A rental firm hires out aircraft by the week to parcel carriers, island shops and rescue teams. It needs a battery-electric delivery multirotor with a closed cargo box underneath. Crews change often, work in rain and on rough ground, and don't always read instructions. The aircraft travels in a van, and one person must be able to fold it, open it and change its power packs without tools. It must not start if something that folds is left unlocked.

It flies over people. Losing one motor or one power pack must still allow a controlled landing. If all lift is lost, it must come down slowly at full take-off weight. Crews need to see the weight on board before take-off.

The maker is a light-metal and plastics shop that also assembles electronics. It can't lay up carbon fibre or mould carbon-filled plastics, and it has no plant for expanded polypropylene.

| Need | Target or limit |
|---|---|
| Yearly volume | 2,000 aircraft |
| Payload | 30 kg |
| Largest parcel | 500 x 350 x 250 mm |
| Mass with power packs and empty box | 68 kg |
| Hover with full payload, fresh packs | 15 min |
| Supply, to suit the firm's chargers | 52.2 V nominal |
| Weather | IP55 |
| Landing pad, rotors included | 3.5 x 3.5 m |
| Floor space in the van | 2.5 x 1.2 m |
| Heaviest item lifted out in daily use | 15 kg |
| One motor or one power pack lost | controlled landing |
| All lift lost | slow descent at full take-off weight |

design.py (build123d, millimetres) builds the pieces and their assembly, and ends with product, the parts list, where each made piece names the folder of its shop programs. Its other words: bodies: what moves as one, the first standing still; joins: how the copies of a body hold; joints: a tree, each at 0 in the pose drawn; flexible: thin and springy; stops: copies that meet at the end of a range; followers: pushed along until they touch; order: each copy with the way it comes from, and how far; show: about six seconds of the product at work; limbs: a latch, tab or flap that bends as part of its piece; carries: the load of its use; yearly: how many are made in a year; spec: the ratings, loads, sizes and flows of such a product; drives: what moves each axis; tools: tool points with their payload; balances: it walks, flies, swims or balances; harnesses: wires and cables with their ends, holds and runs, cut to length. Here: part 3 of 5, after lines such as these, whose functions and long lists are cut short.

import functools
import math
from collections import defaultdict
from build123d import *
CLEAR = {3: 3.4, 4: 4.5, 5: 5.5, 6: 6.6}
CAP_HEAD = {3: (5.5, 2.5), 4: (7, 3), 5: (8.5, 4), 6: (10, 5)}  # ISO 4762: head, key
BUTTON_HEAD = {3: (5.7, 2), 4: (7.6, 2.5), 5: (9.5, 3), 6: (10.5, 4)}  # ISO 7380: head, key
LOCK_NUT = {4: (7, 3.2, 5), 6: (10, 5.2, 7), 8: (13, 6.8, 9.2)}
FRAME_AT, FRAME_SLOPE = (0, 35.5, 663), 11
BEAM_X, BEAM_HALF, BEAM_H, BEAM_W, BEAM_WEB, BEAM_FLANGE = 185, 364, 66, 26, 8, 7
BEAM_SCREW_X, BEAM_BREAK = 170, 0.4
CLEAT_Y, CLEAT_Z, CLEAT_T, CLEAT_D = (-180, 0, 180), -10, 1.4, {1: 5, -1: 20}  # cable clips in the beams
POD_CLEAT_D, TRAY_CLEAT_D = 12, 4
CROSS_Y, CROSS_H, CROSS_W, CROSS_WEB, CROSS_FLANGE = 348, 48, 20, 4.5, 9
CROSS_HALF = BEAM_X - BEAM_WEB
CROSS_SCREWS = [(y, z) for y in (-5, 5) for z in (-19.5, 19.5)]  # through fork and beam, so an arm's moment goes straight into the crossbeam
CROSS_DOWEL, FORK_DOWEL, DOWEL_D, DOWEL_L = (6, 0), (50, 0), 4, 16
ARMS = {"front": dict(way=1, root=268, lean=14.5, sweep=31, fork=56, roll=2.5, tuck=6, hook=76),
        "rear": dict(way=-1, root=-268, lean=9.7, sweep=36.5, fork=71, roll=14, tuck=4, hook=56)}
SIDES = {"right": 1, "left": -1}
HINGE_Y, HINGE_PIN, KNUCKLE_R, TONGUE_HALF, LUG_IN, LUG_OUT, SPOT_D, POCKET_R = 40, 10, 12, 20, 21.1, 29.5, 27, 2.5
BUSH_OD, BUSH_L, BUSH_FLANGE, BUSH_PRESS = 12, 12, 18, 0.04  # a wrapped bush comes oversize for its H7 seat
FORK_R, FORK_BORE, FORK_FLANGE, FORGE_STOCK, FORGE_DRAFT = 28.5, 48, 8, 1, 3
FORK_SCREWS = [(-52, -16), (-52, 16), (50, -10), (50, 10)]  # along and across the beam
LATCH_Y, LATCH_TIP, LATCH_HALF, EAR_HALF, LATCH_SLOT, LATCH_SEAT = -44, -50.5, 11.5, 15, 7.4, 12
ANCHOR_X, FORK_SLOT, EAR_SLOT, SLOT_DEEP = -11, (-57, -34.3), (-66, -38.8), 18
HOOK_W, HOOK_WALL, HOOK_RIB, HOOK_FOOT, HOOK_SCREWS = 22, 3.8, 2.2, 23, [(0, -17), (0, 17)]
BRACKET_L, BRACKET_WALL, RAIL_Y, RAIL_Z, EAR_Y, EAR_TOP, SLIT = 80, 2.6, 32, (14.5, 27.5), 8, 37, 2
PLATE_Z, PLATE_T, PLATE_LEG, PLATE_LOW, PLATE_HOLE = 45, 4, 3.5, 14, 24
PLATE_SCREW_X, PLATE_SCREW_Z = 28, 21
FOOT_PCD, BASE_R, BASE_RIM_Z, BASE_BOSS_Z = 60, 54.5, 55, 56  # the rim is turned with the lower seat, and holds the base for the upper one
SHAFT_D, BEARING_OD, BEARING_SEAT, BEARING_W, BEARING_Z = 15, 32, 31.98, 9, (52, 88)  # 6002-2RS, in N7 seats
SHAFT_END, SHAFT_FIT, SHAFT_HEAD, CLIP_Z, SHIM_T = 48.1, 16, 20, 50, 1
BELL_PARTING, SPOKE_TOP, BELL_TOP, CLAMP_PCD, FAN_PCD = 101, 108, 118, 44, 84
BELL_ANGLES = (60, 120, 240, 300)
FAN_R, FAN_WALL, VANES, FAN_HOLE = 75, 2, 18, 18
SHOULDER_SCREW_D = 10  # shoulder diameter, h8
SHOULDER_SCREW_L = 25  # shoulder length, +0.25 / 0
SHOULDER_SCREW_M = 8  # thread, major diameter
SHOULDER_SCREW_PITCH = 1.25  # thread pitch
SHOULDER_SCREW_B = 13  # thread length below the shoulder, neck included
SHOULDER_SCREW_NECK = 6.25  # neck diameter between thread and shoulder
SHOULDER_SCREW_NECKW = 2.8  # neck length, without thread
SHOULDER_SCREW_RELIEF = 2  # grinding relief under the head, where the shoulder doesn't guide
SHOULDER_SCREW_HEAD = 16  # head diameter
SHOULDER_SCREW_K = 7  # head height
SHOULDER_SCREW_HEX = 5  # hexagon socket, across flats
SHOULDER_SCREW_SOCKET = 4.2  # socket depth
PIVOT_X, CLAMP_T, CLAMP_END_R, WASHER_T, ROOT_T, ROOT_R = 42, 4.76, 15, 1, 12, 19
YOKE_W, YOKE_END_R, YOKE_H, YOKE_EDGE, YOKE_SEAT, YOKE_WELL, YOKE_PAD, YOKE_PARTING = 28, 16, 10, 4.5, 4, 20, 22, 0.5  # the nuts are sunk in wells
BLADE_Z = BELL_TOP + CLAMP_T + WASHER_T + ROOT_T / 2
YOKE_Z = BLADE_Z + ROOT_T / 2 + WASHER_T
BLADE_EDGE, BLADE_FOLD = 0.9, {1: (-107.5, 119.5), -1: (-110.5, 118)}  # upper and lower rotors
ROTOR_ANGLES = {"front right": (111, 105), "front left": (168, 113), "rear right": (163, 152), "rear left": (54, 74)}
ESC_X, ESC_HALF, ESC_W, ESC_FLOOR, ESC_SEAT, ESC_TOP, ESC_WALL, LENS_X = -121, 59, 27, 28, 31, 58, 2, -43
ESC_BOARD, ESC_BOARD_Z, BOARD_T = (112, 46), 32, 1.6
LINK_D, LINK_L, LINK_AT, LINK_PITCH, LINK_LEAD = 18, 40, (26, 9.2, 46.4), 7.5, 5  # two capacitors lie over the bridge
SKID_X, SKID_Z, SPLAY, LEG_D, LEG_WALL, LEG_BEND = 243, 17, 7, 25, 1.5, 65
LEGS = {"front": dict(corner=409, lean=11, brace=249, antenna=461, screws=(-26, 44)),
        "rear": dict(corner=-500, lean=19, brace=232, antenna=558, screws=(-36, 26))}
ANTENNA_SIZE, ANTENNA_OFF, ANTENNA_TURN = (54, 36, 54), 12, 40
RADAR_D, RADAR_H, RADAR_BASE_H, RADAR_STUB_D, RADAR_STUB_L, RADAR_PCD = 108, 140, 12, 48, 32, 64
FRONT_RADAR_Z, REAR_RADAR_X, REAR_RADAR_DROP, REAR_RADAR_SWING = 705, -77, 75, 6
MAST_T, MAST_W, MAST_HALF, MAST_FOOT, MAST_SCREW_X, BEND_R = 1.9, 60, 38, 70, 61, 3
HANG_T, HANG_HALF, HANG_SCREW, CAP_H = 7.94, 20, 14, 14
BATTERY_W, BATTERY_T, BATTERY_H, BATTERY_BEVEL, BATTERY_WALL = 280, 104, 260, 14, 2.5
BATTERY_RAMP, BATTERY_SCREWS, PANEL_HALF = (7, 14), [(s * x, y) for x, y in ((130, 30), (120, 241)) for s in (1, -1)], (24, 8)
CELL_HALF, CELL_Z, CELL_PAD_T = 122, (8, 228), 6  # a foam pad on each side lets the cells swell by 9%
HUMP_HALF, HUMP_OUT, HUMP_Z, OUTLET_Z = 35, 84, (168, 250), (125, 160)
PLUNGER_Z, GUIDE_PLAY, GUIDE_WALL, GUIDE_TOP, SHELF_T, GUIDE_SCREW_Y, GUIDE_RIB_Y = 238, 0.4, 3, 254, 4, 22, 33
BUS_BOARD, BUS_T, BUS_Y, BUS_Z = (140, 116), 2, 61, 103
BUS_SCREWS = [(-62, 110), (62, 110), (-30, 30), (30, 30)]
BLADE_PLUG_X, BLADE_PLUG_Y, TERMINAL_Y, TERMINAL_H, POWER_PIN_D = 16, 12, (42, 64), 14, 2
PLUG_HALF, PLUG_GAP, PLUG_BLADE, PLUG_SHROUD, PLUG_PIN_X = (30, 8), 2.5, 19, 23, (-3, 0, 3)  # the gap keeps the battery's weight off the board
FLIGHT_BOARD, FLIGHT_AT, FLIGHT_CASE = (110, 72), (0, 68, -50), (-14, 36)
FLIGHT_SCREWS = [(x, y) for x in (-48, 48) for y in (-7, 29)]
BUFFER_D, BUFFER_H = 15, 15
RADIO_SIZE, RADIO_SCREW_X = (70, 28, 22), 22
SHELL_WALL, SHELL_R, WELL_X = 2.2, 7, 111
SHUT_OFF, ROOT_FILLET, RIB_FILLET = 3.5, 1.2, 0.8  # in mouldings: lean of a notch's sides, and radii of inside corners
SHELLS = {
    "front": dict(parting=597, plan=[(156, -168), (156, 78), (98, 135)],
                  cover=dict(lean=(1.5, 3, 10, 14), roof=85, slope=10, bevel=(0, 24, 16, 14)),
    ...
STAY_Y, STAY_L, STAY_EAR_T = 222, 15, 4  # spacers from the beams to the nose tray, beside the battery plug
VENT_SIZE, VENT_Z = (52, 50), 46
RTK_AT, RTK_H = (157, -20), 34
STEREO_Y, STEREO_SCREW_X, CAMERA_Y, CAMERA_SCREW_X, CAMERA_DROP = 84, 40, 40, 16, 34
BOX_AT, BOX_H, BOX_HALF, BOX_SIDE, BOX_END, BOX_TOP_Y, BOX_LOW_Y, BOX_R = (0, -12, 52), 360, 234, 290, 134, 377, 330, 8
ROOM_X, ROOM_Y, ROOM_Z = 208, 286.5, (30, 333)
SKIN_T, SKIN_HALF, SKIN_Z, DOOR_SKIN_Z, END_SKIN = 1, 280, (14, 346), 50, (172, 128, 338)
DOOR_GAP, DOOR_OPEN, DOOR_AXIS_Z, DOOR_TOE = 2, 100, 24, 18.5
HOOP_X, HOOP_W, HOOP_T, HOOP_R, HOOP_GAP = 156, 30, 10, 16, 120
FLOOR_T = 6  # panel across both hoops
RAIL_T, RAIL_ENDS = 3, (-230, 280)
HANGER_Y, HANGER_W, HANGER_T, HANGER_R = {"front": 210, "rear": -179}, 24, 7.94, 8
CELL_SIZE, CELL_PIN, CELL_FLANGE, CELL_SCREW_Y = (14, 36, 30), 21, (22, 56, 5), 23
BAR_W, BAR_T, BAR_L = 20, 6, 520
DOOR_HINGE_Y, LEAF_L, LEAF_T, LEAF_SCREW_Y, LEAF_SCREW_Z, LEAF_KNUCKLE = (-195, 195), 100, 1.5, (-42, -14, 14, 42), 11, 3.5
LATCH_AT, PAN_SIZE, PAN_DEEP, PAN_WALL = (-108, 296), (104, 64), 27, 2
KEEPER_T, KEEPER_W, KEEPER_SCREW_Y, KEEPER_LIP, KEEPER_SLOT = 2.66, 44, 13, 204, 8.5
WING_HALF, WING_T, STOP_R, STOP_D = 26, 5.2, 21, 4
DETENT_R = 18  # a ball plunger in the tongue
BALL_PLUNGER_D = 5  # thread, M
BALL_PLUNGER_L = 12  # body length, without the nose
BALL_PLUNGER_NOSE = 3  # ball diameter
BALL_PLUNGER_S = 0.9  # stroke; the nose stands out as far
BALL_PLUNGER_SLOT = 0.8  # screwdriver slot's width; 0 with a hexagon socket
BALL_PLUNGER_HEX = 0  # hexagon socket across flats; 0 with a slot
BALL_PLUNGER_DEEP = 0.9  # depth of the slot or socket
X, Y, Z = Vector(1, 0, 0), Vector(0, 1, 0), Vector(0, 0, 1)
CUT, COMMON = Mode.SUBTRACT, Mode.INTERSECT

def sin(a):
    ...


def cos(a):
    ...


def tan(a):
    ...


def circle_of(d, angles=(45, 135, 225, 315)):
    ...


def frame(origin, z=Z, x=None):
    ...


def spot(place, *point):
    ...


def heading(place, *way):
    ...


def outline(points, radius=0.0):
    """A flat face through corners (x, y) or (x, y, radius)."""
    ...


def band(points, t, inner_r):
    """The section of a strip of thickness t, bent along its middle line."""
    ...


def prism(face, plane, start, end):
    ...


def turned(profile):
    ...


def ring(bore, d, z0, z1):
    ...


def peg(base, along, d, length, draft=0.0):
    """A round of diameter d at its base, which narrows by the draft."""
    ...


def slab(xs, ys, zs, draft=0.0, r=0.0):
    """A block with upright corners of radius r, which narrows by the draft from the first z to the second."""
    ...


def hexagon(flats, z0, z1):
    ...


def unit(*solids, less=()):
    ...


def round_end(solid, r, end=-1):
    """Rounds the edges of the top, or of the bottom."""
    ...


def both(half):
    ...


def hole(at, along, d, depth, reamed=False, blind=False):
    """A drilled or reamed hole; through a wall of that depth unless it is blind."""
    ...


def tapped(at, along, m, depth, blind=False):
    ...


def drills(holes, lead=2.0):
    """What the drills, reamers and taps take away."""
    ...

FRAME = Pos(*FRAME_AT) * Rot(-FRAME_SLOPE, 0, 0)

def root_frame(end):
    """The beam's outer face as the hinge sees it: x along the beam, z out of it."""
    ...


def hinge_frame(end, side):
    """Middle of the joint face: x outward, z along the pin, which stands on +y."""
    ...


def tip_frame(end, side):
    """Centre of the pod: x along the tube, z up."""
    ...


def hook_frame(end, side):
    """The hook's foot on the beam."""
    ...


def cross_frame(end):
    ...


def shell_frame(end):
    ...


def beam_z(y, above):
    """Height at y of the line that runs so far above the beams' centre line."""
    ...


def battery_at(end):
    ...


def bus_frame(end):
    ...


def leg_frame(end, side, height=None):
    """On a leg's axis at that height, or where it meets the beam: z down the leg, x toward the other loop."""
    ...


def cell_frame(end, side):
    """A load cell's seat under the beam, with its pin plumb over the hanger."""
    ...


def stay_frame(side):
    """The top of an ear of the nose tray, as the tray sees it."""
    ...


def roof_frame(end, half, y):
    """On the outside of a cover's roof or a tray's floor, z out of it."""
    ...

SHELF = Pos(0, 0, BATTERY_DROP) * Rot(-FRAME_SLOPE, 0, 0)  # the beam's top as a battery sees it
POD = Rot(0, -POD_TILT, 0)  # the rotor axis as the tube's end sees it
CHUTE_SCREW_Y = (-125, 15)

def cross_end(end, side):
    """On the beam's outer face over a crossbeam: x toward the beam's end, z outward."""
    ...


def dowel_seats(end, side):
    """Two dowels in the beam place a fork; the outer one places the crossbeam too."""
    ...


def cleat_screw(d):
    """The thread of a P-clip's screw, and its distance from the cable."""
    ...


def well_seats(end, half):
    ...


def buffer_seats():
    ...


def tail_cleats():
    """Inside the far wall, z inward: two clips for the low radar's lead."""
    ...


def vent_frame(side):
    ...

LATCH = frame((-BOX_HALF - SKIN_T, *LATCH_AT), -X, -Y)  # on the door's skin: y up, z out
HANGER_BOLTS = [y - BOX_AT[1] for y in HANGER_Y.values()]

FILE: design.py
TONGUE_Z = KEEPER_LIP - KEEPER_T / 2 - BOX_HALF - SKIN_T  # the tongue's face, behind the keeper


@functools.cache
def box_body():
    run = (BOX_HALF - BOX_END) / (BOX_TOP_Y - BOX_SIDE)
    quarter = [(BOX_HALF, BOX_SIDE), (BOX_END - 10 * run, BOX_TOP_Y + 10)]
    half = [(x, -y) for x, y in quarter[::-1]] + quarter
    with BuildPart() as body:
        with BuildSketch():
            Polygon(*half, *[(-x, y) for x, y in half[::-1]], align=None)
        extrude(amount=BOX_H)
        with BuildSketch(Plane.YZ):
            Polygon((-BOX_LOW_Y, 0), (BOX_LOW_Y, 0), (BOX_TOP_Y, BOX_H), (-BOX_TOP_Y, BOX_H), align=None)
        extrude(amount=BOX_HALF + 1, both=True, mode=COMMON)
        fillet(body.edges(), BOX_R)
    return body.part


def box_room():
    return Plane.YZ * slab(both(ROOM_Y), ROOM_Z, (-BOX_HALF - 1, ROOM_X), r=HOOP_R + HOOP_T)


def door_space(low):
    """The door thins toward its hinge, so that it opens into a ramp that is level with the floor."""
    toe, slope = DOOR_TOE - BOX_HALF, tan(DOOR_OPEN - 90)
    side = [(-300, low), (toe + (low - DOOR_AXIS_Z) * slope, low), (-ROOM_X, DOOR_AXIS_Z - (ROOM_X + toe) / slope), (-ROOM_X, 400), (-300, 400)]
    return prism(outline(side), Plane.XZ, -400, 400)


def bar_rebate(z):
    return slab((-BOX_HALF - 1, BAR_T - BOX_HALF), both(BAR_L / 2 + 0.5), (z - BAR_W / 2, z + BAR_W / 2))


def box_holes():
    return [hole((x, y, BOX_H), -Z, 11.7, BOX_H - ROOM_Z[1]) for x in both(HOOP_X) for y in HANGER_BOLTS]


def wall_pockets(side, zs):
    """Coring under a side's skin."""
    return [Plane.YZ * slab((y - 35, y + 35), zs, (side * (ROOM_X + 10), side * (BOX_HALF + 1)), -1, 8) for y in range(-220, 221, 88)]


def end_pockets(side):
    """Coring under an end's skin."""
    return [Rot(0, 0, 90 + 90 * side) * Plane.XZ.location * slab((x - 30, x + 30), (50, 310), (ROOM_Y + 20, BOX_TOP_Y + 10), -1, 8) for x in (-78, 0, 78)]


def box_moulding():
    with BuildPart() as box:
        add(box_body())
        add([box_room(), door_space(DOOR_AXIS_Z - DOOR_GAP / 2), bar_rebate(DOOR_AXIS_Z - LEAF_SCREW_Z)], mode=CUT)
        add(wall_pockets(1, (45, 315)) + end_pockets(1) + end_pockets(-1), mode=CUT)
    return box.part


def make_cargo_box():
    with BuildPart() as box:
        add(box_moulding())
        add(drills(box_holes()), mode=CUT)
    return box.part


def pan_body(inset, top=0.0):
    pan = slab(both(PAN_SIZE[0] / 2 - inset), both(PAN_SIZE[1] / 2 - inset), (top, inset - PAN_DEEP), 2, 9 - inset)
    return round_end(pan, PAN_WALL + ROOT_FILLET - inset, 0)


def make_box_door():
    with BuildPart() as door:
        add(box_body())
        add(door_space(DOOR_AXIS_Z + DOOR_GAP / 2), mode=COMMON)
        add([bar_rebate(DOOR_AXIS_Z + LEAF_SCREW_Z), LATCH * pan_body(0, PAN_WALL / 2), *wall_pockets(-1, (120, 250))], mode=CUT)
    return door.part


def make_side_skin():
    with BuildPart() as skin:
        add(slab(both(SKIN_HALF), SKIN_Z, (0, SKIN_T), r=14))
    return skin.part


def make_door_skin():
    with BuildPart() as skin:
        add(slab(both(SKIN_HALF), (DOOR_SKIN_Z, SKIN_Z[1]), (0, SKIN_T), r=14))
        with BuildSketch():
            with Locations(LATCH_AT):
                RectangleRounded(PAN_SIZE[0] + 2 * SKIN_T, PAN_SIZE[1] + 2 * SKIN_T, 10)
        extrude(amount=SKIN_T, mode=CUT)
    return skin.part


def make_end_skin():
    low, top, high = END_SKIN
    with BuildPart() as skin:
        with BuildSketch():
            add(outline([(-low, -high / 2), (low, -high / 2), (top, high / 2), (-top, high / 2)], 12))
        extrude(amount=SKIN_T)
    return skin.part


def hoop_line():
    y, low, top = ROOM_Y - HOOP_T / 2, ROOM_Z[0] + HOOP_T / 2, ROOM_Z[1] - HOOP_T / 2
    return [(-HOOP_GAP / 2, top), (-y, top), (-y, low), (y, low), (y, top), (HOOP_GAP / 2, top)]


def hoop_holes():
    return ([hole((0, y, ROOM_Z[1]), -Z, CLEAR[6], HOOP_T) for y in HANGER_BOLTS]
            + [tapped((0, LATCH_AT[0] + y, ROOM_Z[1]), -Z, 4, HOOP_T) for y in both(KEEPER_SCREW_Y)])


def make_box_hoop():
    with BuildPart() as hoop:
        with BuildSketch(Plane.YZ):
            add(band(hoop_line(), HOOP_T, HOOP_R))
        extrude(amount=HOOP_W / 2, both=True)
        add(drills(hoop_holes()), mode=CUT)
    return hoop.part


def floor_pad(width):
    """Fills the floor up to the hoops."""
    with BuildPart() as pad:
        with BuildSketch():
            RectangleRounded(width - 1, 2 * (ROOM_Y - HOOP_R - HOOP_T), 3)
        extrude(amount=HOOP_T)
    return pad.part


def make_floor_pad():
    return floor_pad(2 * HOOP_X - HOOP_W)


def make_edge_pad():
    return floor_pad(ROOM_X - HOOP_X - HOOP_W / 2)


def make_floor_panel():
    """Rests on both hoops, so that no parcel bears on the foam alone."""
    with BuildPart() as panel:
        with BuildSketch():
            RectangleRounded(2 * ROOM_X - 2, 2 * (ROOM_Y - HOOP_R - HOOP_T), 3)
        extrude(amount=FLOOR_T)
    return panel.part


def rail_holes():
    return [hole((0, y, RAIL_T), -Z, CLEAR[6], RAIL_T) for y in HANGER_BOLTS]


def make_box_rail():
    with BuildPart() as rail:
        add(slab(both(HOOP_W / 2), RAIL_ENDS, (0, RAIL_T)))
        add(drills(rail_holes()), mode=CUT)
    return rail.part


def hanger_pin_z(end):
    return beam_z(HANGER_Y[end], -BEAM_H / 2 - CELL_PIN) - BOX_AT[2] - BOX_H - RAIL_T


def hanger_line(end):
    x = BEAM_SCREW_X + CELL_SIZE[0] / 2 - HOOP_X + HANGER_T / 2
    return [(-12, HANGER_T / 2), (x, HANGER_T / 2), (x, hanger_pin_z(end) + 12)]


def hanger(end):
    with BuildPart() as strap:
        with BuildSketch(Plane.XZ):
            add(band(hanger_line(end), HANGER_T, HANGER_R))
        extrude(amount=HANGER_W / 2, both=True)
        Hole(CLEAR[6] / 2)
        with Locations(frame((0, 0, hanger_pin_z(end)), X)):
            Hole(CLEAR[6] / 2)
    return strap.part


def make_front_hanger():
    return hanger("front")


def make_rear_hanger():
    return hanger("rear")


def bar_holes():
    return [tapped((0, y + dy, 0), X, 4, BAR_T) for y in DOOR_HINGE_Y for dy in LEAF_SCREW_Y]


def make_hinge_bar():
    with BuildPart() as bar:
        add(slab((0, BAR_T), both(BAR_L / 2), both(BAR_W / 2)))
        add(drills(bar_holes()), mode=CUT)
    return bar.part


def make_latch_pan():
    with BuildPart() as pan:
        add(slab(both(PAN_SIZE[0] / 2 + 6), both(PAN_SIZE[1] / 2 + 6), (0, PAN_WALL), 1, 14))
        add(pan_body(0, PAN_WALL / 2))
        fillet(pan.edges(Select.NEW), SKIN_T - 0.1)
        add(pan_body(PAN_WALL, PAN_WALL + 0.1), mode=CUT)
        add(peg((0, 0, -PAN_DEEP), -Z, 16, -PAN_DEEP - TONGUE_Z - 0.6, 2))
        add(peg((0, 0, TONGUE_Z), Z, 10.2, 10, -0.5), mode=CUT)
        flank = (WING_T + STOP_D) / 2
        add([peg((*p, PAN_WALL - PAN_DEEP), Z, STOP_D, 5, 1) for p in ((STOP_R, -flank), (-flank, STOP_R))])  # stops for the wing
        add([peg((*p, -PAN_DEEP), Z, 0.88 * BALL_PLUNGER_NOSE, 0.8, 45) for p in ((0, -DETENT_R), (DETENT_R, 0))], mode=CUT)  # dimples: locked, open
    return pan.part


def knob_casting():
    floor = PAN_WALL - PAN_DEEP
    with BuildPart() as knob:
        add(peg((0, 0, floor), Z, 22, 3, 3))
        add(slab(both(WING_HALF), both(WING_T / 2), (floor + 0.5, floor + 20), 2, 2))  # wing
        add(peg((0, 0, floor), -Z, 10, floor - TONGUE_Z, 0.6))
        add(slab(both(3.2), both(3.2), (TONGUE_Z, TONGUE_Z - KEEPER_T + 0.2), r=0.6))  # square for the tongue
        add(peg((0, 0, TONGUE_Z - KEEPER_T), Z, 3.2, 10, 1), mode=CUT)
    return knob.part


def knob_holes():
    return [tapped((0, 0, TONGUE_Z - KEEPER_T + 0.2), Z, 4, 7, blind=True)]


def make_latch_knob():
    with BuildPart() as knob:
        add(knob_casting())
        add(drills(knob_holes()), mode=CUT)
    return knob.part


def tongue_holes():
    return [tapped((0, -DETENT_R, KEEPER_T), -Z, 5, KEEPER_T)]


def tongue_blank():
    with BuildPart() as tongue:
        with BuildSketch():
            add(outline([(-9, -DETENT_R - 6), (9, -DETENT_R - 6), (9, 21), (-9, 21)], 7))
            RectangleRounded(6.6, 6.6, 0.4, mode=CUT)
        extrude(amount=KEEPER_T)
    return tongue.part


def make_latch_tongue():
    with BuildPart() as tongue:
        add(tongue_blank())
        add(drills(tongue_holes()), mode=CUT)
    return tongue.part


def keeper_line():
    return [(HOOP_X - KEEPER_LIP, -15), (HOOP_X - KEEPER_LIP, -KEEPER_T / 2), (10, -KEEPER_T / 2)]


def make_latch_keeper():
    with BuildPart() as keeper:
        with BuildSketch(Plane.XZ):
            add(band(keeper_line(), KEEPER_T, BEND_R))
        extrude(amount=KEEPER_W / 2, both=True)
        with BuildSketch():  # slots, to set the door's play
            with GridLocations(0, 2 * KEEPER_SCREW_Y, 1, 2):
                SlotOverall(KEEPER_SLOT, CLEAR[4])
        extrude(amount=-KEEPER_T, mode=CUT)
    return keeper.part


# ---------------------------------------------------------------- bought parts

def shank(m, length):
    return [(0, -length), (0.38 * m, -length), (m / 2, 0.12 * m - length), (m / 2, 0)]


def make_cap_screw(m, length):
    head, key = CAP_HEAD[m]
    return unit(turned([*shank(m, length), (head / 2, 0), (head / 2, 0.9 * m), (0.45 * head, m), (0, m)]), less=[hexagon(key, 0.45 * m, m)])


def make_button_screw(m, length):
    head, key = BUTTON_HEAD[m]
    return unit(turned([*shank(m, length), (head / 2, 0), (head / 2, 0.1 * m), (0.36 * head, 0.42 * m), (0.21 * head, 0.55 * m), (0, 0.55 * m)]), less=[hexagon(key, 0.2 * m, m)])


def make_set_screw(m, length):
    return unit(turned([*shank(m, length), (0, 0)]), less=[hexagon(m / 2, -2, 0)])


def make_tapping_screw():
    return unit(turned([(0, -9.5), (0.3, -9.5), (1.45, -7.2), (1.45, 0), (2.75, 0), (2.75, 1.4), (1.8, 2.4), (0, 2.4)]),
                less=[slab(both(1.4), both(0.35), (1.1, 3)), slab(both(0.35), both(1.4), (1.1, 3))])


def make_lock_nut(m):
    flats, high, top = LOCK_NUT[m]
    return unit(hexagon(flats, 0, high), peg((0, 0, high), Z, 0.94 * flats, top - high, 20), less=[peg((0, 0, 0), Z, m, top)])


def make_thin_nut():
    return unit(hexagon(18, 0, 6), less=[peg((0, 0, 0), Z, 12, 6)])


def make_ring(bore, d, high):
    return unit(ring(bore, d, 0, high))


def make_disc_springs(bore, d, t, high, count):
    """Conical washers in series, as fitted; the first rests on its inner edge."""
    cones = [(k * high + (k % 2) * (high - t), k * high + (1 - k % 2) * (high - t)) for k in range(count)]
    return unit(*(turned([(bore / 2, a), (bore / 2 + 0.4, a), (d / 2 - 0.4, b), (d / 2, b), (d / 2, b + t), (d / 2 - 0.4, b + t), (bore / 2 + 0.4, a + t), (bore / 2, a + t)]) for a, b in cones))


def make_dowel():
    r = DOWEL_D / 2
    return unit(turned([(0, 0), (r - 0.4, 0), (r, 0.4), (r, DOWEL_L - 0.4), (r - 0.4, DOWEL_L), (0, DOWEL_L)]))


def make_insert():
    return unit(ring(4, 5, -10, 0))


def make_round(d, high):
    return unit(peg((0, 0, 0), Z, d, high))


def make_bearing_outer_ring():
    r = BEARING_OD / 2
    return unit(turned([(10.25, 0.3), (13.5, 0.3), (13.5, 0), (r - 0.3, 0), (r, 0.3), (r, BEARING_W - 0.3), (r - 0.3, BEARING_W), (13.5, BEARING_W),
                        (13.5, BEARING_W - 0.3), (10.25, BEARING_W - 0.3)]))


def make_bearing_inner_ring():
    return unit(ring(SHAFT_D, 20.4, 0, BEARING_W))


def make_circlip(groove, wide, lug):
    """DIN 471, as it sits in its groove."""
    r = groove / 2
    return unit(peg((0, 0.2 * wide, 0), Z, groove + 1.6 * wide, 1), slab(both(4), (-r - lug + 0.6, -0.6 * r), (0, 1), r=1),
                less=[peg((0, 0, 0), Z, groove, 1), slab(both(1), (-20, 0), (0, 1)), *[peg((x, -r - lug / 2 + 0.6, 0), Z, 1.5, 1) for x in both(2.5)]])


def make_hinge_bush():
    return unit(ring(HINGE_PIN, BUSH_OD + BUSH_PRESS, 1 - BUSH_L, 0), ring(HINGE_PIN, BUSH_FLANGE, 0, 1))

def make_shoulder_screw_screw():
    down = (Align.CENTER, Align.CENTER, Align.MAX)
    with BuildPart() as screw:
        with Locations((0, 0, SHOULDER_SCREW_L + SHOULDER_SCREW_K)):
            Cylinder(SHOULDER_SCREW_HEAD / 2, SHOULDER_SCREW_K, align=down)
        chamfer(screw.edges().group_by(Axis.Z)[-1], 0.04 * SHOULDER_SCREW_HEAD)
        with BuildSketch(Plane.XY.offset(SHOULDER_SCREW_L + SHOULDER_SCREW_K)):
            RegularPolygon(SHOULDER_SCREW_HEX / 2, 6, major_radius=False)
        extrude(amount=-SHOULDER_SCREW_SOCKET, mode=Mode.SUBTRACT)
        with Locations((0, 0, SHOULDER_SCREW_L)):
            Cylinder(0.47 * SHOULDER_SCREW_D, SHOULDER_SCREW_RELIEF, align=down)
        with Locations((0, 0, SHOULDER_SCREW_L - SHOULDER_SCREW_RELIEF)):
            Cylinder(SHOULDER_SCREW_D / 2, SHOULDER_SCREW_L - SHOULDER_SCREW_RELIEF, align=down)  # the ground shoulder
        chamfer(screw.edges().group_by(Axis.Z)[0], 0.03 * SHOULDER_SCREW_D)
        Cylinder(SHOULDER_SCREW_NECK / 2, SHOULDER_SCREW_NECKW, align=down)
        with Locations((0, 0, -SHOULDER_SCREW_NECKW)):
            Cylinder(SHOULDER_SCREW_M / 2, SHOULDER_SCREW_B - SHOULDER_SCREW_NECKW, align=down)  # the thread, at its major diameter
        chamfer(screw.edges().group_by(Axis.Z)[0], 0.6 * SHOULDER_SCREW_PITCH)
    return screw.part


def make_cable_clip(d):
    m, reach = cleat_screw(d)
    axis = (-reach, -m - 1, d / 2 + CLEAT_T)
    return unit(peg(axis, Y, d + 2 * CLEAT_T, 2 * m + 2), slab((-reach, m + 1), both(m + 1), (0, 2 * CLEAT_T)), less=[peg(axis, Y, d, 2 * m + 2), peg((0, 0, 0), Z, m + 0.3, 3)])


def make_vent_membrane():
    return unit(slab(*(both(side / 2) for side in VENT_SIZE), (0, 0.3), r=6))


def make_thermal_pad():
    return unit(slab(both(30), both(21), (ESC_SEAT, ESC_SEAT + 1.25)))  # the board squeezes it by a fifth


def make_link_capacitor():
    """It lies along -x; its leads are pressed flat, bent down to the board, and end in feet on the pads."""
    drop, knee = ESC_BOARD_Z + BOARD_T - LINK_AT[2], LINK_LEAD - 1.1
    with BuildPart() as capacitor:
        add(peg((0, 0, 0), -X, LINK_D, LINK_L))
        with BuildSketch(*(Plane.XZ.offset(y) for y in both(LINK_PITCH / 2))):
            Polygon((0, 0.25), (0, -0.25), (knee, -0.25), (knee, drop), (knee + 2.2, drop), (knee + 2.2, drop + 0.5), (knee + 0.5, drop + 0.5), (knee + 0.5, 0.25), align=None)
        extrude(amount=0.9, both=True)
    return capacitor.part


def make_plunger_body():
    return unit(peg((0, 0, 0), -Z, 10, 17), hexagon(13, 0, 6), less=[peg((0, 0, 7), -Z, 5.06, 25), peg((0, 0, -4), -Z, 7.1, 8)])


def make_plunger_pin():
    return unit(turned([(0, -22), (2.1, -22), (2.5, -21.6), (2.5, -12), (3.5, -12), (3.5, -9), (2.5, -9), (2.5, 6.3), (6.5, 6.3), (6.8, 13, 6), (10.8, 19, 2), (9, 25, 5), (0, 26.3)]))


def make_ball_plunger_body():
    r = BALL_PLUNGER_NOSE / 2
    lip = 0.12 * r
    mouth = math.sqrt(r * r - max(0, r - BALL_PLUNGER_S - lip) ** 2) + 0.02
    with BuildPart() as body:
        with Locations((0, 0, -BALL_PLUNGER_L / 2)):
            Cylinder(BALL_PLUNGER_D / 2, BALL_PLUNGER_L)
        chamfer(body.edges().filter_by(GeomType.CIRCLE), 0.08 * BALL_PLUNGER_D)
        with Locations((0, 0, -lip / 2)):
            Cylinder(mouth, lip, mode=Mode.SUBTRACT)  # rolled in, keeps the ball
        with Locations((0, 0, -lip - 0.3 * BALL_PLUNGER_L)):
            Cylinder(r + 0.05, 0.6 * BALL_PLUNGER_L, mode=Mode.SUBTRACT)  # room for the spring
        if BALL_PLUNGER_SLOT:
            with Locations((0, 0, BALL_PLUNGER_DEEP / 2 - BALL_PLUNGER_L)):
                Box(2 * BALL_PLUNGER_D, BALL_PLUNGER_SLOT, BALL_PLUNGER_DEEP, mode=Mode.SUBTRACT)
        else:
            with BuildSketch(Plane.XY.offset(-BALL_PLUNGER_L)):
                RegularPolygon(BALL_PLUNGER_HEX / 2, 6, major_radius=False)
            extrude(amount=BALL_PLUNGER_DEEP, mode=Mode.SUBTRACT)
    return body.part


def make_ball_plunger_ball():
    with BuildPart() as ball:
        with Locations((0, 0, BALL_PLUNGER_S - BALL_PLUNGER_NOSE / 2)):
            Sphere(BALL_PLUNGER_NOSE / 2)
    return ball.part


def plug_contacts(high, play):
    """Two blades, three shorter signal pins that mate last, and a shroud that keeps a finger out."""
    (x, y), top = PLUG_HALF, high + PLUG_SHROUD
    shroud = unit(slab(both(x + 8 * play), both(y + 8 * play), (high, top), r=2), less=[slab(both(x - 2.5 - 8 * play), both(y - 2.5 - 8 * play), (high, top))])
    return [shroud, *(slab((c - 8 - 4 * play, c + 8 + 4 * play), both(1.5 + play), (high, high + PLUG_BLADE)) for c in both(BLADE_PLUG_X)),
            *(peg((c, 0, high), Z, 1.5 + 2 * play, 10) for c in PLUG_PIN_X)]


def make_cell_pack():
    """Fourteen pouch cells on a foot, their management board with its button and four charge lamps, and a socket that floats by 1 each way."""
    t, (low, top) = BATTERY_T / 2 - BATTERY_WALL - CELL_PAD_T, CELL_Z
    seams = [slab((s * (CELL_HALF - 1), s * 125), (k * t / 7 - 0.4, k * t / 7 + 0.4), (0, top)) for s in (1, -1) for k in range(-6, 7)]
    panel = [Pos(-14, 0, BATTERY_H) * ring(11, 13, -1, 0), *(slab((x - 2, x + 2), both(1.5), (BATTERY_H - 0.5, BATTERY_H)) for x in range(0, 19, 6))]
    return unit(slab(both(CELL_HALF), both(t), CELL_Z), slab(both(110), both(20), (BATTERY_WALL + 0.3, low)), slab(both(110), both(t - 6), (top, top + 20)),
                slab(*map(both, PANEL_HALF), (top + 20, BATTERY_H)), slab(both(HUMP_HALF - 2), (0, HUMP_OUT), (OUTLET_Z[0] + 0.2, OUTLET_Z[1] - 0.2)),
                less=seams + panel + [Pos(0, BUS_Y + BLADE_PLUG_Y) * way for way in plug_contacts(OUTLET_Z[0], 0.05)])


def make_blade_plug():
    high = OUTLET_Z[0] - BUS_Z - BUS_T - PLUG_GAP
    return unit(slab(*map(both, PLUG_HALF), (0, high), r=2), *plug_contacts(high, 0))


def make_power_terminal():
    return unit(slab(both(6.5), both(6.5), (0, TERMINAL_H), r=1), less=[peg((0, 0, 2), Z, 6, TERMINAL_H)])


def make_buffer_foot():
    return unit(peg((0, 0, 0), Z, BUFFER_D, 1.5), peg((0, 0, 0), -Z, 4, 10))


def make_buffer_rubber():
    return unit(peg((0, 0, 1.5), Z, BUFFER_D, BUFFER_H - 3), less=[peg((0, 0, BUFFER_H - 6), Z, 7, 6)])


def make_buffer_top():
    return unit(peg((0, 0, BUFFER_H), -Z, BUFFER_D, 1.5), peg((0, 0, BUFFER_H), -Z, 7, 6), less=[peg((0, 0, BUFFER_H), -Z, 4, 5)])


def make_radio():
    l, w, h = RADIO_SIZE
    sockets = [peg((s * l / 2, y, h / 2 + 2), X * s, 6.3, 5) for s in (1, -1) for y in both(7)]
    return unit(slab(both(l / 2), both(w / 2), (0, h), r=3), *sockets, less=[peg((x, 0, 0), Z, CLEAR[3], h) for x in both(RADIO_SCREW_X)]
                + [peg((x, 0, 6), Z, 7, h) for x in both(RADIO_SCREW_X)] + [slab((x - 1, x + 1), both(w), (h - 3, h)) for x in (-14, -9, 9, 14)])


def make_radar_base():
    return unit(peg((0, 0, 0), Z, RADAR_D - 4, RADAR_BASE_H), peg((0, 0, 0), -Z, RADAR_STUB_D, RADAR_STUB_L),
                less=[peg((0, 0, RADAR_BASE_H), -Z, 12.06, 30), *[peg((*p, 0), Z, 4, 10) for p in circle_of(RADAR_PCD)]])


def make_radar_dome():
    r = RADAR_D / 2
    return unit(turned([(r - 3, RADAR_BASE_H), (r, RADAR_BASE_H), (r - 1, RADAR_H, 5), (0, RADAR_H), (0, RADAR_H - 2), (r - 3, RADAR_H - 2, 3)]))


def make_radar_scanner():
    return unit(peg((0, 0, RADAR_BASE_H - 30), Z, 12, 40), slab(both(44), both(7), (RADAR_BASE_H + 6, RADAR_H - 8)), peg((0, 0, RADAR_H - 8), Z, 8, 5.9))


def make_satellite_antenna():
    return unit(turned([(0, -10), (6, -10), (6, 0), (18, 0), (17.5, 8), (15.5, 11), (15, RTK_H, 4), (0, RTK_H)]))


def make_link_antenna():
    l, w, h = ANTENNA_SIZE
    with BuildPart() as antenna:
        with Locations((ANTENNA_OFF, 0, 0)):
            Box(l + 6, w, h)
        fillet(antenna.edges(), 6)
        Hole(LEG_D / 2)
    return antenna.part


def make_stereo_camera():
    pods = [slab((x - 17, x + 17), (-14, 15), (0, 26), r=5) for x in both(68)]
    return unit(slab(both(68), both(11), (0, 14)), *pods, *[peg((x, 15, 14), Y, 16, 3) for x in both(68)],
                less=[peg((x, 0, 0), Z, 3, 8) for x in both(STEREO_SCREW_X)] + [peg((x, 17, 14), Y, 11, 2) for x in both(68)])


def make_camera_yoke():
    cheeks = [prism(outline([(-14, 0), (14, 0), (14, CAMERA_DROP + 14, 13.9), (-14, CAMERA_DROP + 14, 13.9)]), Plane.YZ, s * 20, s * 31) for s in (1, -1)]
    return unit(slab(both(31), both(24), (0, 8), r=6), *cheeks,
                less=[peg((x, 0, 0), Z, 3, 7.5) for x in both(CAMERA_SCREW_X)] + [peg((-28, 0, CAMERA_DROP), X, 8.06, 56)])


def make_camera_head():
    return unit(peg((-19.9, 0, CAMERA_DROP), X, 40, 39.8), peg((-27, 0, CAMERA_DROP), X, 8, 54), peg((0, 0, CAMERA_DROP), Y, 22, 24), less=[peg((0, 22.5, CAMERA_DROP), Y, 16, 2)])


def make_parachute():
    lean = tan(FRAME_SLOPE)
    def case(half, back, front, z0, z1, r):
        return prism(outline([(back - z0 * lean, z0), (front - z0 * lean, z0), (front - z1 * lean, z1), (back - z1 * lean, z1)], r), Plane.YZ, -half, half)
    with BuildPart() as chute:
        add(case(114, -166, 56, 100, 118, 0))  # lid
        fillet(chute.edges(), 6)
        add(case(108, -160, 50, -36, 106, 8))
        for y in CHUTE_SCREW_Y:  # bearers, to which the risers are tied
            add(slab(both(BEAM_X - 3), (y - 12, y + 12), (BEAM_H / 2, BEAM_H / 2 + 6), r=5))
            add(prism(outline([(-156, BEAM_H / 2 + 5), (156, BEAM_H / 2 + 5), (108, 72), (-108, 72)]), Plane.XZ, -y - 3, -y + 3))
        add([peg((x, y, 0), Z, CLEAR[6], 50) for x in both(BEAM_SCREW_X) for y in CHUTE_SCREW_Y], mode=CUT)
    return chute.part


def make_load_cell():
    (t, w, h), (across, along, thick) = CELL_SIZE, CELL_FLANGE
    return unit(slab(both(t / 2), both(w / 2), (-h, 0), r=2), slab(both(across / 2), both(along / 2), (-thick, 0), r=8),
                less=[*(peg((0, y, 0), -Z, CLEAR[5], thick) for y in both(CELL_SCREW_Y)), peg((-t, 0, -CELL_PIN), X, 6, 2 * t), Plane.YZ * slab(both(12), (-14, -10), both(t), r=1.9)])


def door_leaf(up, knuckles, pin):
    """The pin lies along y at the origin; the leaf's back is at x = LEAF_KNUCKLE."""
    xs = (LEAF_KNUCKLE - LEAF_T, LEAF_KNUCKLE)
    solids = [slab(xs, both(LEAF_L / 2), (up * (LEAF_KNUCKLE + 0.3), up * 20))]
    for a, b in knuckles:
        solids += [peg((0, a, 0), Y, 2 * LEAF_KNUCKLE - 0.2, b - a), slab(xs, (a, b), (0, up * 6))]
    holes = [peg((0, y, up * LEAF_SCREW_Z), X, CLEAR[4], 5) for y in LEAF_SCREW_Y]
    rod = peg((0, -LEAF_L / 2, 0), Y, 3.9 if pin else 4, LEAF_L)
    return unit(*solids, rod, less=holes) if pin else unit(*solids, less=holes + [rod])


def make_fixed_leaf():
    return door_leaf(-1, [(-LEAF_L / 2, -20), (20, LEAF_L / 2)], True)


def make_door_leaf():
    return door_leaf(1, [(-19.9, 19.9)], False)


# ---------------------------------------------------------------- places and order of assembly

PLACES, BODIES, TAGS = defaultdict(list), defaultdict(list), {}
JOINS, JOINTS, STOPS, LIMBS, FOLLOWERS, DRIVES, SPINS = [], [], [], [], [], [], {}


def xyz(v, digits=3):
    return [round(c, digits) + 0.0 for c in v]


def way_of(place, *way):
    return xyz(heading(place, *way).normalized(), 6)


class Stage:
    """A unit that is put together step by step. Ways in are given as the piece sees them."""

    def __init__(self, name, body="frame"):
        self.name, self.body, self.steps = name, body, []

    def copy(self, name, place, body=None):
        PLACES[name].append(place)
        BODIES[body or self.body].append(f"{name}-{len(PLACES[name])}")
        return BODIES[body or self.body][-1]

    def step(self, copies, place, way, travel, **words):
        self.steps.append({"put": copies, **(words or ({"from": way_of(place, way), "travel": travel} if any("put" in s for s in self.steps) else {}))})
        return copies

    def put(self, name, place, way=Z, travel=30, body=None, **joins):
        tag, = self.step([self.copy(name, place, body)], place, way, travel)
        JOINS.extend([tag, other, kind] for kind, other in joins.items())
        return tag

    def put_all(self, name, places, way=Z, travel=30):
        return self.step([self.copy(name, p) for p in places], places[0], way, travel)

    def put_unit(self, parts, place, way=Z, travel=30):
        return self.step([self.copy(name, place, body) for name, body in parts.items()], place, way, travel)

    def screws(self, kind, m, length, place, points, out=Z, body=None, aside=None):
        places = [place * frame(p, out) for p in points]
        path = {"path": [xyz(heading(places[0], 0, 0, length + 2)), *map(xyz, aside)]} if aside else {}
        return self.step([self.copy(f"{kind} screw M{m}x{length}", p, body) for p in places], places[0], Z, length + 2, **path)

    def fit(self, stage, place, way, travel):
        self.steps.append({"group": stage.name, "steps": stage.steps})
        self.step(["@" + stage.name], place, way, travel)


def joint(name, on, place, axis=Z, kind="hinge", **words):
    JOINTS.append({"name": name, "type": kind, "on": on, "moves": name, "at": xyz(place.position), "axis": way_of(place, axis), **words})


def stop(name, at, *between):
    STOPS.append({"joint": name, "at": at, "between": list(between)})


def drive(name, by, rated, peak, speed):
    DRIVES.append({"joint": name, "by": by, "rated": rated, "peak": peak, "speed": speed, "brake": False})


CORNERS = [(f"{end} {hand}", end, side) for end in ARMS for hand, side in SIDES.items()]
HANDS = {side: hand for hand, side in SIDES.items()}
LEVELS = {"upper": 1, "lower": -1}


def cleat_frame(side, y):
    return FRAME * frame((side * CROSS_HALF, y, CLEAT_Z), X * -side, -Z)


def motor_frame(end, side, level):
    return tip_frame(end, side) * POD * Rot(90 - 90 * level, 0, 0)


def controller_frame(end, side, level):
    return tip_frame(end, side) * frame((ESC_X, 0, 0), Y * level, X)


def radio_frame(end):
    return cross_frame(end) * frame((0, CROSS_W / 2, 0), Y, -X)


def brace_frame(end):
    return Pos(0, leg_frame(end, 1, LEGS[end]["brace"]).position.Y, LEGS[end]["brace"])


NOSE, TAIL = shell_frame("front"), shell_frame("rear")
POD_CLEAT = frame((PLATE_SCREW_X, -RAIL_Y - PLATE_LEG, PLATE_SCREW_Z), -Y, Z)
FLIGHT = NOSE * Pos(*FLIGHT_AT)
STEREO, CAMERA = NOSE * roof_frame("front", "cover", STEREO_Y), NOSE * roof_frame("front", "tray", CAMERA_Y)
HANG = brace_frame("rear") * Rot(-REAR_RADAR_SWING, 0, 0) * frame((REAR_RADAR_X, 0, 0), X, Y)
RADARS = {"front": Pos(0, NOSE.position.Y, FRONT_RADAR_Z), "rear": HANG * Pos(0, -REAR_RADAR_DROP, 0)}


def build_beam(s, side):
    beam = s.put(f"Side beam {HANDS[side]}", FRAME)
    seats = [seat * Pos(0, 0, -(DOWEL_L + BEAM_WEB) / 2) for end in ARMS for seat in dowel_seats(end, side)]
    JOINS.extend([dowel, beam, "press"] for dowel in s.put_all("Dowel", seats))
    return s


def build_frame(s):
    build_beam(s, 1)
    s.put_all("Crossbeam", [cross_frame(end) for end in ARMS], -X, 40)
    s.fit(build_beam(Stage("left beam"), -1), FRAME, -X, 40)
    for name, end, side in CORNERS:
        hinge = hinge_frame(end, side)
        f = Stage(f"{name} fork")
        TAGS[name, "fork"] = f.put(f"{end.title()} fork {HANDS[side]}", hinge)
        f.put("Barrel nut", hinge * Pos(ANCHOR_X, LATCH_Y, 0), -Z, body=f"{name} bolt")
        s.fit(f, FRAME, X * side, 30)
        s.screws("Cap", 5, 30, cross_end(end, side), [(*p, FORK_FLANGE) for p in CROSS_SCREWS])
        s.screws("Cap", 6, 16, hinge * root_frame(end), [(*p, -BEAM_WEB) for p in FORK_SCREWS], -Z, aside=[(-side * 30, 0, 0), (0, 0, 150)])
        TAGS[name, "hook"] = s.put(f"{end.title()} arm clip", hook_frame(end, side), X)
        s.screws("Button", 4, 10, hook_frame(end, side), [(HOOK_WALL, *p) for p in HOOK_SCREWS], X)
        TAGS[name, "cell"] = s.put("Load cell", cell_frame(end, side), -Z)
        s.screws("Cap", 5, 12, cell_frame(end, side), [(0, y, -CELL_FLANGE[2]) for y in both(CELL_SCREW_Y)], -Z)
    for side in HANDS:
        d, seats = CLEAT_D[side], [cleat_frame(side, y) for y in CLEAT_Y]
        TAGS[side, "cleats"] = s.put_all(f"Cable clip {d}", seats)
        s.screws("Button", cleat_screw(d)[0], 8, Location(), [spot(p, 0, 0, 2 * CLEAT_T) for p in seats], X * -side, aside=[(-side * 30, 0, 0), (0, 0, 150)])
    for name, end, side in CORNERS:
        seat = battery_at(end)
        TAGS[name, "guide"] = s.put(f"Battery guide {HANDS[side]}", seat, X * -side, 40)
        s.screws("Cap", 5, 10, seat * SHELF, [(side * BEAM_SCREW_X, y, SHELF_T) for y in both(GUIDE_SCREW_Y)])
    for end in ARMS:
        plunger = battery_at(end) * frame((BATTERY_W / 2 + GUIDE_PLAY + 17, 0, PLUNGER_Z), X)
        body, pin = s.put_unit({"Plunger body": None, "Plunger pin": f"{end} plunger"}, plunger)
        TAGS[end, "plunger"] = pin
        joint(f"{end} plunger", "frame", plunger, kind="slide", range=[0, 5], holds_by=[body, pin])
        for at in (0, 5):
            stop(f"{end} plunger", at, pin, body)
        TAGS[end, "radio"] = s.put("Video radio" if end == "front" else "Radio", radio_frame(end))
        s.screws("Cap", 3, 10, radio_frame(end), [(x, 0, 6) for x in both(RADIO_SCREW_X)])


def build_tray(main, end, name):
    s, bus = Stage(name.lower()), bus_frame(end)
    tray = TAGS[end, "tray"] = s.put(name, shell_frame(end))
    if end == "front":
        yoke, head = s.put_unit({"Camera yoke": None, "Camera head": "camera"}, CAMERA)
        s.screws("Cap", 3, 8, CAMERA, [(x, 0, -SHELL_WALL) for x in both(CAMERA_SCREW_X)], -Z)
        joint("camera", "frame", CAMERA * Pos(0, 0, CAMERA_DROP), X, range=[-10, 80])
        drive("camera", [yoke, head], 0.05, 0.1, 90)
        seats = [NOSE * Pos(p) for p in buffer_seats()]
        JOINS.extend([insert, tray, "press"] for insert in s.put_all("Threaded insert", seats))  # knurled and set hot
        for seat in seats:
            s.put_unit(dict.fromkeys(("Buffer foot", "Buffer rubber", "Buffer top")), seat)
        s.put("Flight board", FLIGHT)
        s.put("Flight cover", FLIGHT * Pos(0, 0, BOARD_T))
        s.screws("Cap", 4, 8, FLIGHT, [(*p, BOARD_T + 2.5) for p in FLIGHT_SCREWS])
    else:
        seats = [TAIL * seat for seat in tail_cleats()]
        TAGS[end, "cleats"] = s.put_all(f"Cable clip {TRAY_CLEAT_D}", seats)
        s.screws("Button", 4, 12, Location(), [spot(p, 0, 0, -SHELL_WALL) for p in seats], heading(seats[0], -Z))
        s.put_all("Lock nut M4", [p * Pos(0, 0, 2 * CLEAT_T) for p in seats])
    b = Stage(f"{end} bus board")
    board = TAGS[end, "bus"] = b.put("Bus board", bus)
    blades = b.put("Battery plug", bus * Pos(0, BLADE_PLUG_Y, BUS_T), solder=board)
    TAGS[end, "terminals"] = [b.put("Power terminal", bus * Pos(0, y, BUS_T), solder=board) for y in TERMINAL_Y]
    b.screws("Cap", 6, 12, bus, [(0, y, BUS_T + TERMINAL_H + 2) for y in TERMINAL_Y])  # taken out again for the lugs of the battery tie
    s.fit(b, bus, Z, 70)
    s.put_all("Tapping screw", [bus * Pos(*p, BUS_T) for p in BUS_SCREWS])
    s.put("Plug boot", bus, travel=70, press=blades)
    main.fit(s, shell_frame(end), -Z, 90)
    main.screws("Button", 4, 10, shell_frame(end), [p.position for p in well_seats(end, "tray")], -Z)
    for side in HANDS if end == "front" else ():
        main.put("Tray spacer", NOSE * stay_frame(side), X * side)
        main.screws("Cap", 4, 25, NOSE * stay_frame(side), [(0, 0, -STAY_EAR_T)], -Z)


def build_cover(main, end, name):
    s = Stage(name.lower())
    cover = s.put(name, shell_frame(end))
    if end == "front":
        s.put("Stereo camera", STEREO)
        s.screws("Cap", 3, 8, STEREO, [(x, 0, -SHELL_WALL) for x in both(STEREO_SCREW_X)], -Z)
        s.put("Radar seal", RADARS[end] * Pos(0, 0, -1), glue=cover)
    for side in HANDS if end == "rear" else ():
        seat = TAIL * Pos(-side * RTK_AT[0], RTK_AT[1], SHELLS[end]["cover"]["roof"])
        TAGS[side, "satellite"] = s.put("Satellite antenna", seat)
        s.put("Antenna nut", seat * Pos(0, 0, -SHELL_WALL - 6), -Z, 12)
        s.put("Vent grille", TAIL * vent_frame(side), glue=cover)
        s.put("Vent membrane", TAIL * vent_frame(side) * frame((0, 0, -SHELL_WALL), -Z, X), glue=cover)
    main.fit(s, shell_frame(end), Z, 260)
    main.screws("Button", 4, 10, shell_frame(end), [p.position for p in well_seats(end, "cover")])


def build_radar(main, end):
    s, seat, name = Stage(f"{end} radar"), RADARS[end], f"{end} radar"
    front = end == "front"
    s.put("Radar mast" if front else "Radar bracket", seat if front else seat * Pos(0, 0, -HANG_T))
    base, _, scanner = s.put_unit({"Radar base": None, "Radar dome": None, "Radar scanner": name}, seat, Z, 40)
    TAGS[end, "radar"] = base
    s.screws("Button", 4, 10 if front else 16, seat, [(*p, -MAST_T if front else -HANG_T) for p in circle_of(RADAR_PCD)], -Z)
    joint(name, "frame", seat)
    drive(name, [base, scanner], 0.03, 0.06, 5400)
    if front:
        main.fit(s, seat, Z, 30)
        main.screws("Button", 4, 10, cross_frame(end), [(x, 0, CROSS_H / 2 + MAST_T) for x in both(MAST_SCREW_X)])
    else:
        main.fit(s, seat, -Y, 15)
        main.put("Radar clamp cap", HANG * Pos(0, 0, -HANG_T), Y, 15)
        main.screws("Cap", 4, 25, HANG, [(x, CAP_H, -HANG_T / 2) for x in both(HANG_SCREW)], Y, aside=[(0, 0, 10), (0, -150, 0)])


def build_motor(arm, name, seat, turn):
    s, r, spun = Stage(f"{name} motor", arm.body), Stage(f"{name} bell", f"{name} rotor"), seat * Rot(0, 0, turn)
    base = s.put("Motor base", seat)
    bearing = {"Bearing outer ring": None, "Bearing inner ring": r.body}
    rings = [s.put_unit(bearing, seat * Pos(0, 0, BEARING_Z[0]), -Z)]
    s.put("Bearing spacer", seat * Pos(0, 0, BEARING_Z[0] + BEARING_W), Z, 40, body=r.body)
    rings.append(s.put_unit(bearing, seat * Pos(0, 0, BEARING_Z[1])))
    stator, TAGS[name, "winding"] = s.put_unit(dict.fromkeys(("Stator core", "Stator winding")), seat, Z, 50)
    bell = r.put("Rotor bell", spun)
    can = r.put("Rotor can", spun, -Z, press=bell)  # with retaining compound, which carries the peak torque
    magnets = r.put("Magnet ring", spun, -Z, 45, glue=can)
    shaft = r.put("Motor shaft", spun, Z, 80, press=bell)
    JOINS.extend([[stator, base, "glue"], *([outer, base, "press"] for outer, _ in rings)])
    s.fit(r, seat, Z, 60)
    s.put("Motor shim", spun * Pos(0, 0, CLIP_Z + 1), -Z, body=r.body)  # picked to leave under 0.1 of end play
    s.put("Motor circlip", spun * Pos(0, 0, CLIP_Z), -Z, body=r.body, snap=shaft)
    s.put("Bearing cover", seat, -Z, press=base)
    s.put("Cooling cover", spun, body=r.body)
    s.screws("Button", 3, 8, spun, [(*p, SPOKE_TOP + FAN_WALL) for p in circle_of(FAN_PCD, BELL_ANGLES)], body=r.body)
    s.put("Motor plate", seat, -Z)
    s.screws("Cap", 6, 14, seat, [(*p, PLATE_Z - PLATE_T) for p in circle_of(FOOT_PCD)], -Z)
    arm.fit(s, seat, Z, 40)
    TAGS[name, "cleat"] = arm.put(f"Cable clip {POD_CLEAT_D}", seat * POD_CLEAT)
    for k in (1, -1):
        arm.screws("Button", 5, 12, seat, [(x, k * (RAIL_Y + PLATE_LEG + 2 * CLEAT_T * (k < 0 < x)), PLATE_SCREW_Z) for x in both(PLATE_SCREW_X)], Y * k)
    joint(r.body, arm.body, seat)
    drive(r.body, [stator, magnets], 9, 17, 15000)  # 45 and 85 A; the speed is that without load, and 113 kg hover at 1,640 rpm


def build_propeller(main, name, hub, level, spin):
    s = Stage(f"{name} propeller", f"{name} rotor")
    pivots = [hub * Rot(0, 0, a) * Pos(PIVOT_X, 0, 0) for a in (0, 180)]
    s.put("Clamp plate", hub * Pos(0, 0, BELL_TOP))
    s.put_all("Pivot springs", [p * frame((0, 0, BELL_TOP), -Z) for p in pivots])
    s.put_all("Pivot screw", [p * frame((0, 0, YOKE_Z + YOKE_SEAT), -Z) for p in pivots], Z, 45)
    washers = s.put_all("Blade washer", [p * Pos(0, 0, BELL_TOP + CLAMP_T) for p in pivots], Z, 45)
    for k, (p, washer) in enumerate(zip(pivots, washers), 1):
        blade = s.put("Blade ccw" if spin > 0 else "Blade cw", p * Pos(0, 0, BLADE_Z) * Rot(90 - 90 * level, 0, 0), Z * level, 45, body=f"{name} blade {k}")
        joint(f"{name} blade {k}", s.body, p, range=sorted(spin * a for a in BLADE_FOLD[level]), holds_by=[washer, blade])
    s.put_all("Blade washer", [p * Pos(0, 0, YOKE_Z - WASHER_T) for p in pivots])
    s.put("Clamp yoke", hub * Pos(0, 0, YOKE_Z))
    s.put_all("Lock nut M8", [p * Pos(0, 0, YOKE_Z + YOKE_SEAT) for p in pivots])
    main.fit(s, hub, Z, 30)
    main.screws("Cap", 5, 14, hub, [(*p, BELL_TOP + CLAMP_T) for p in circle_of(CLAMP_PCD, BELL_ANGLES)], body=s.body)
    SPINS[s.body] = spin * level


def rotor_turn(name, end, side, level):
    angle = ROTOR_ANGLES[name][level < 0]
    way = heading(motor_frame(end, side, level).inverse(), cos(angle), sin(angle), 0)
    return round(math.degrees(math.atan2(way.Y, way.X)))
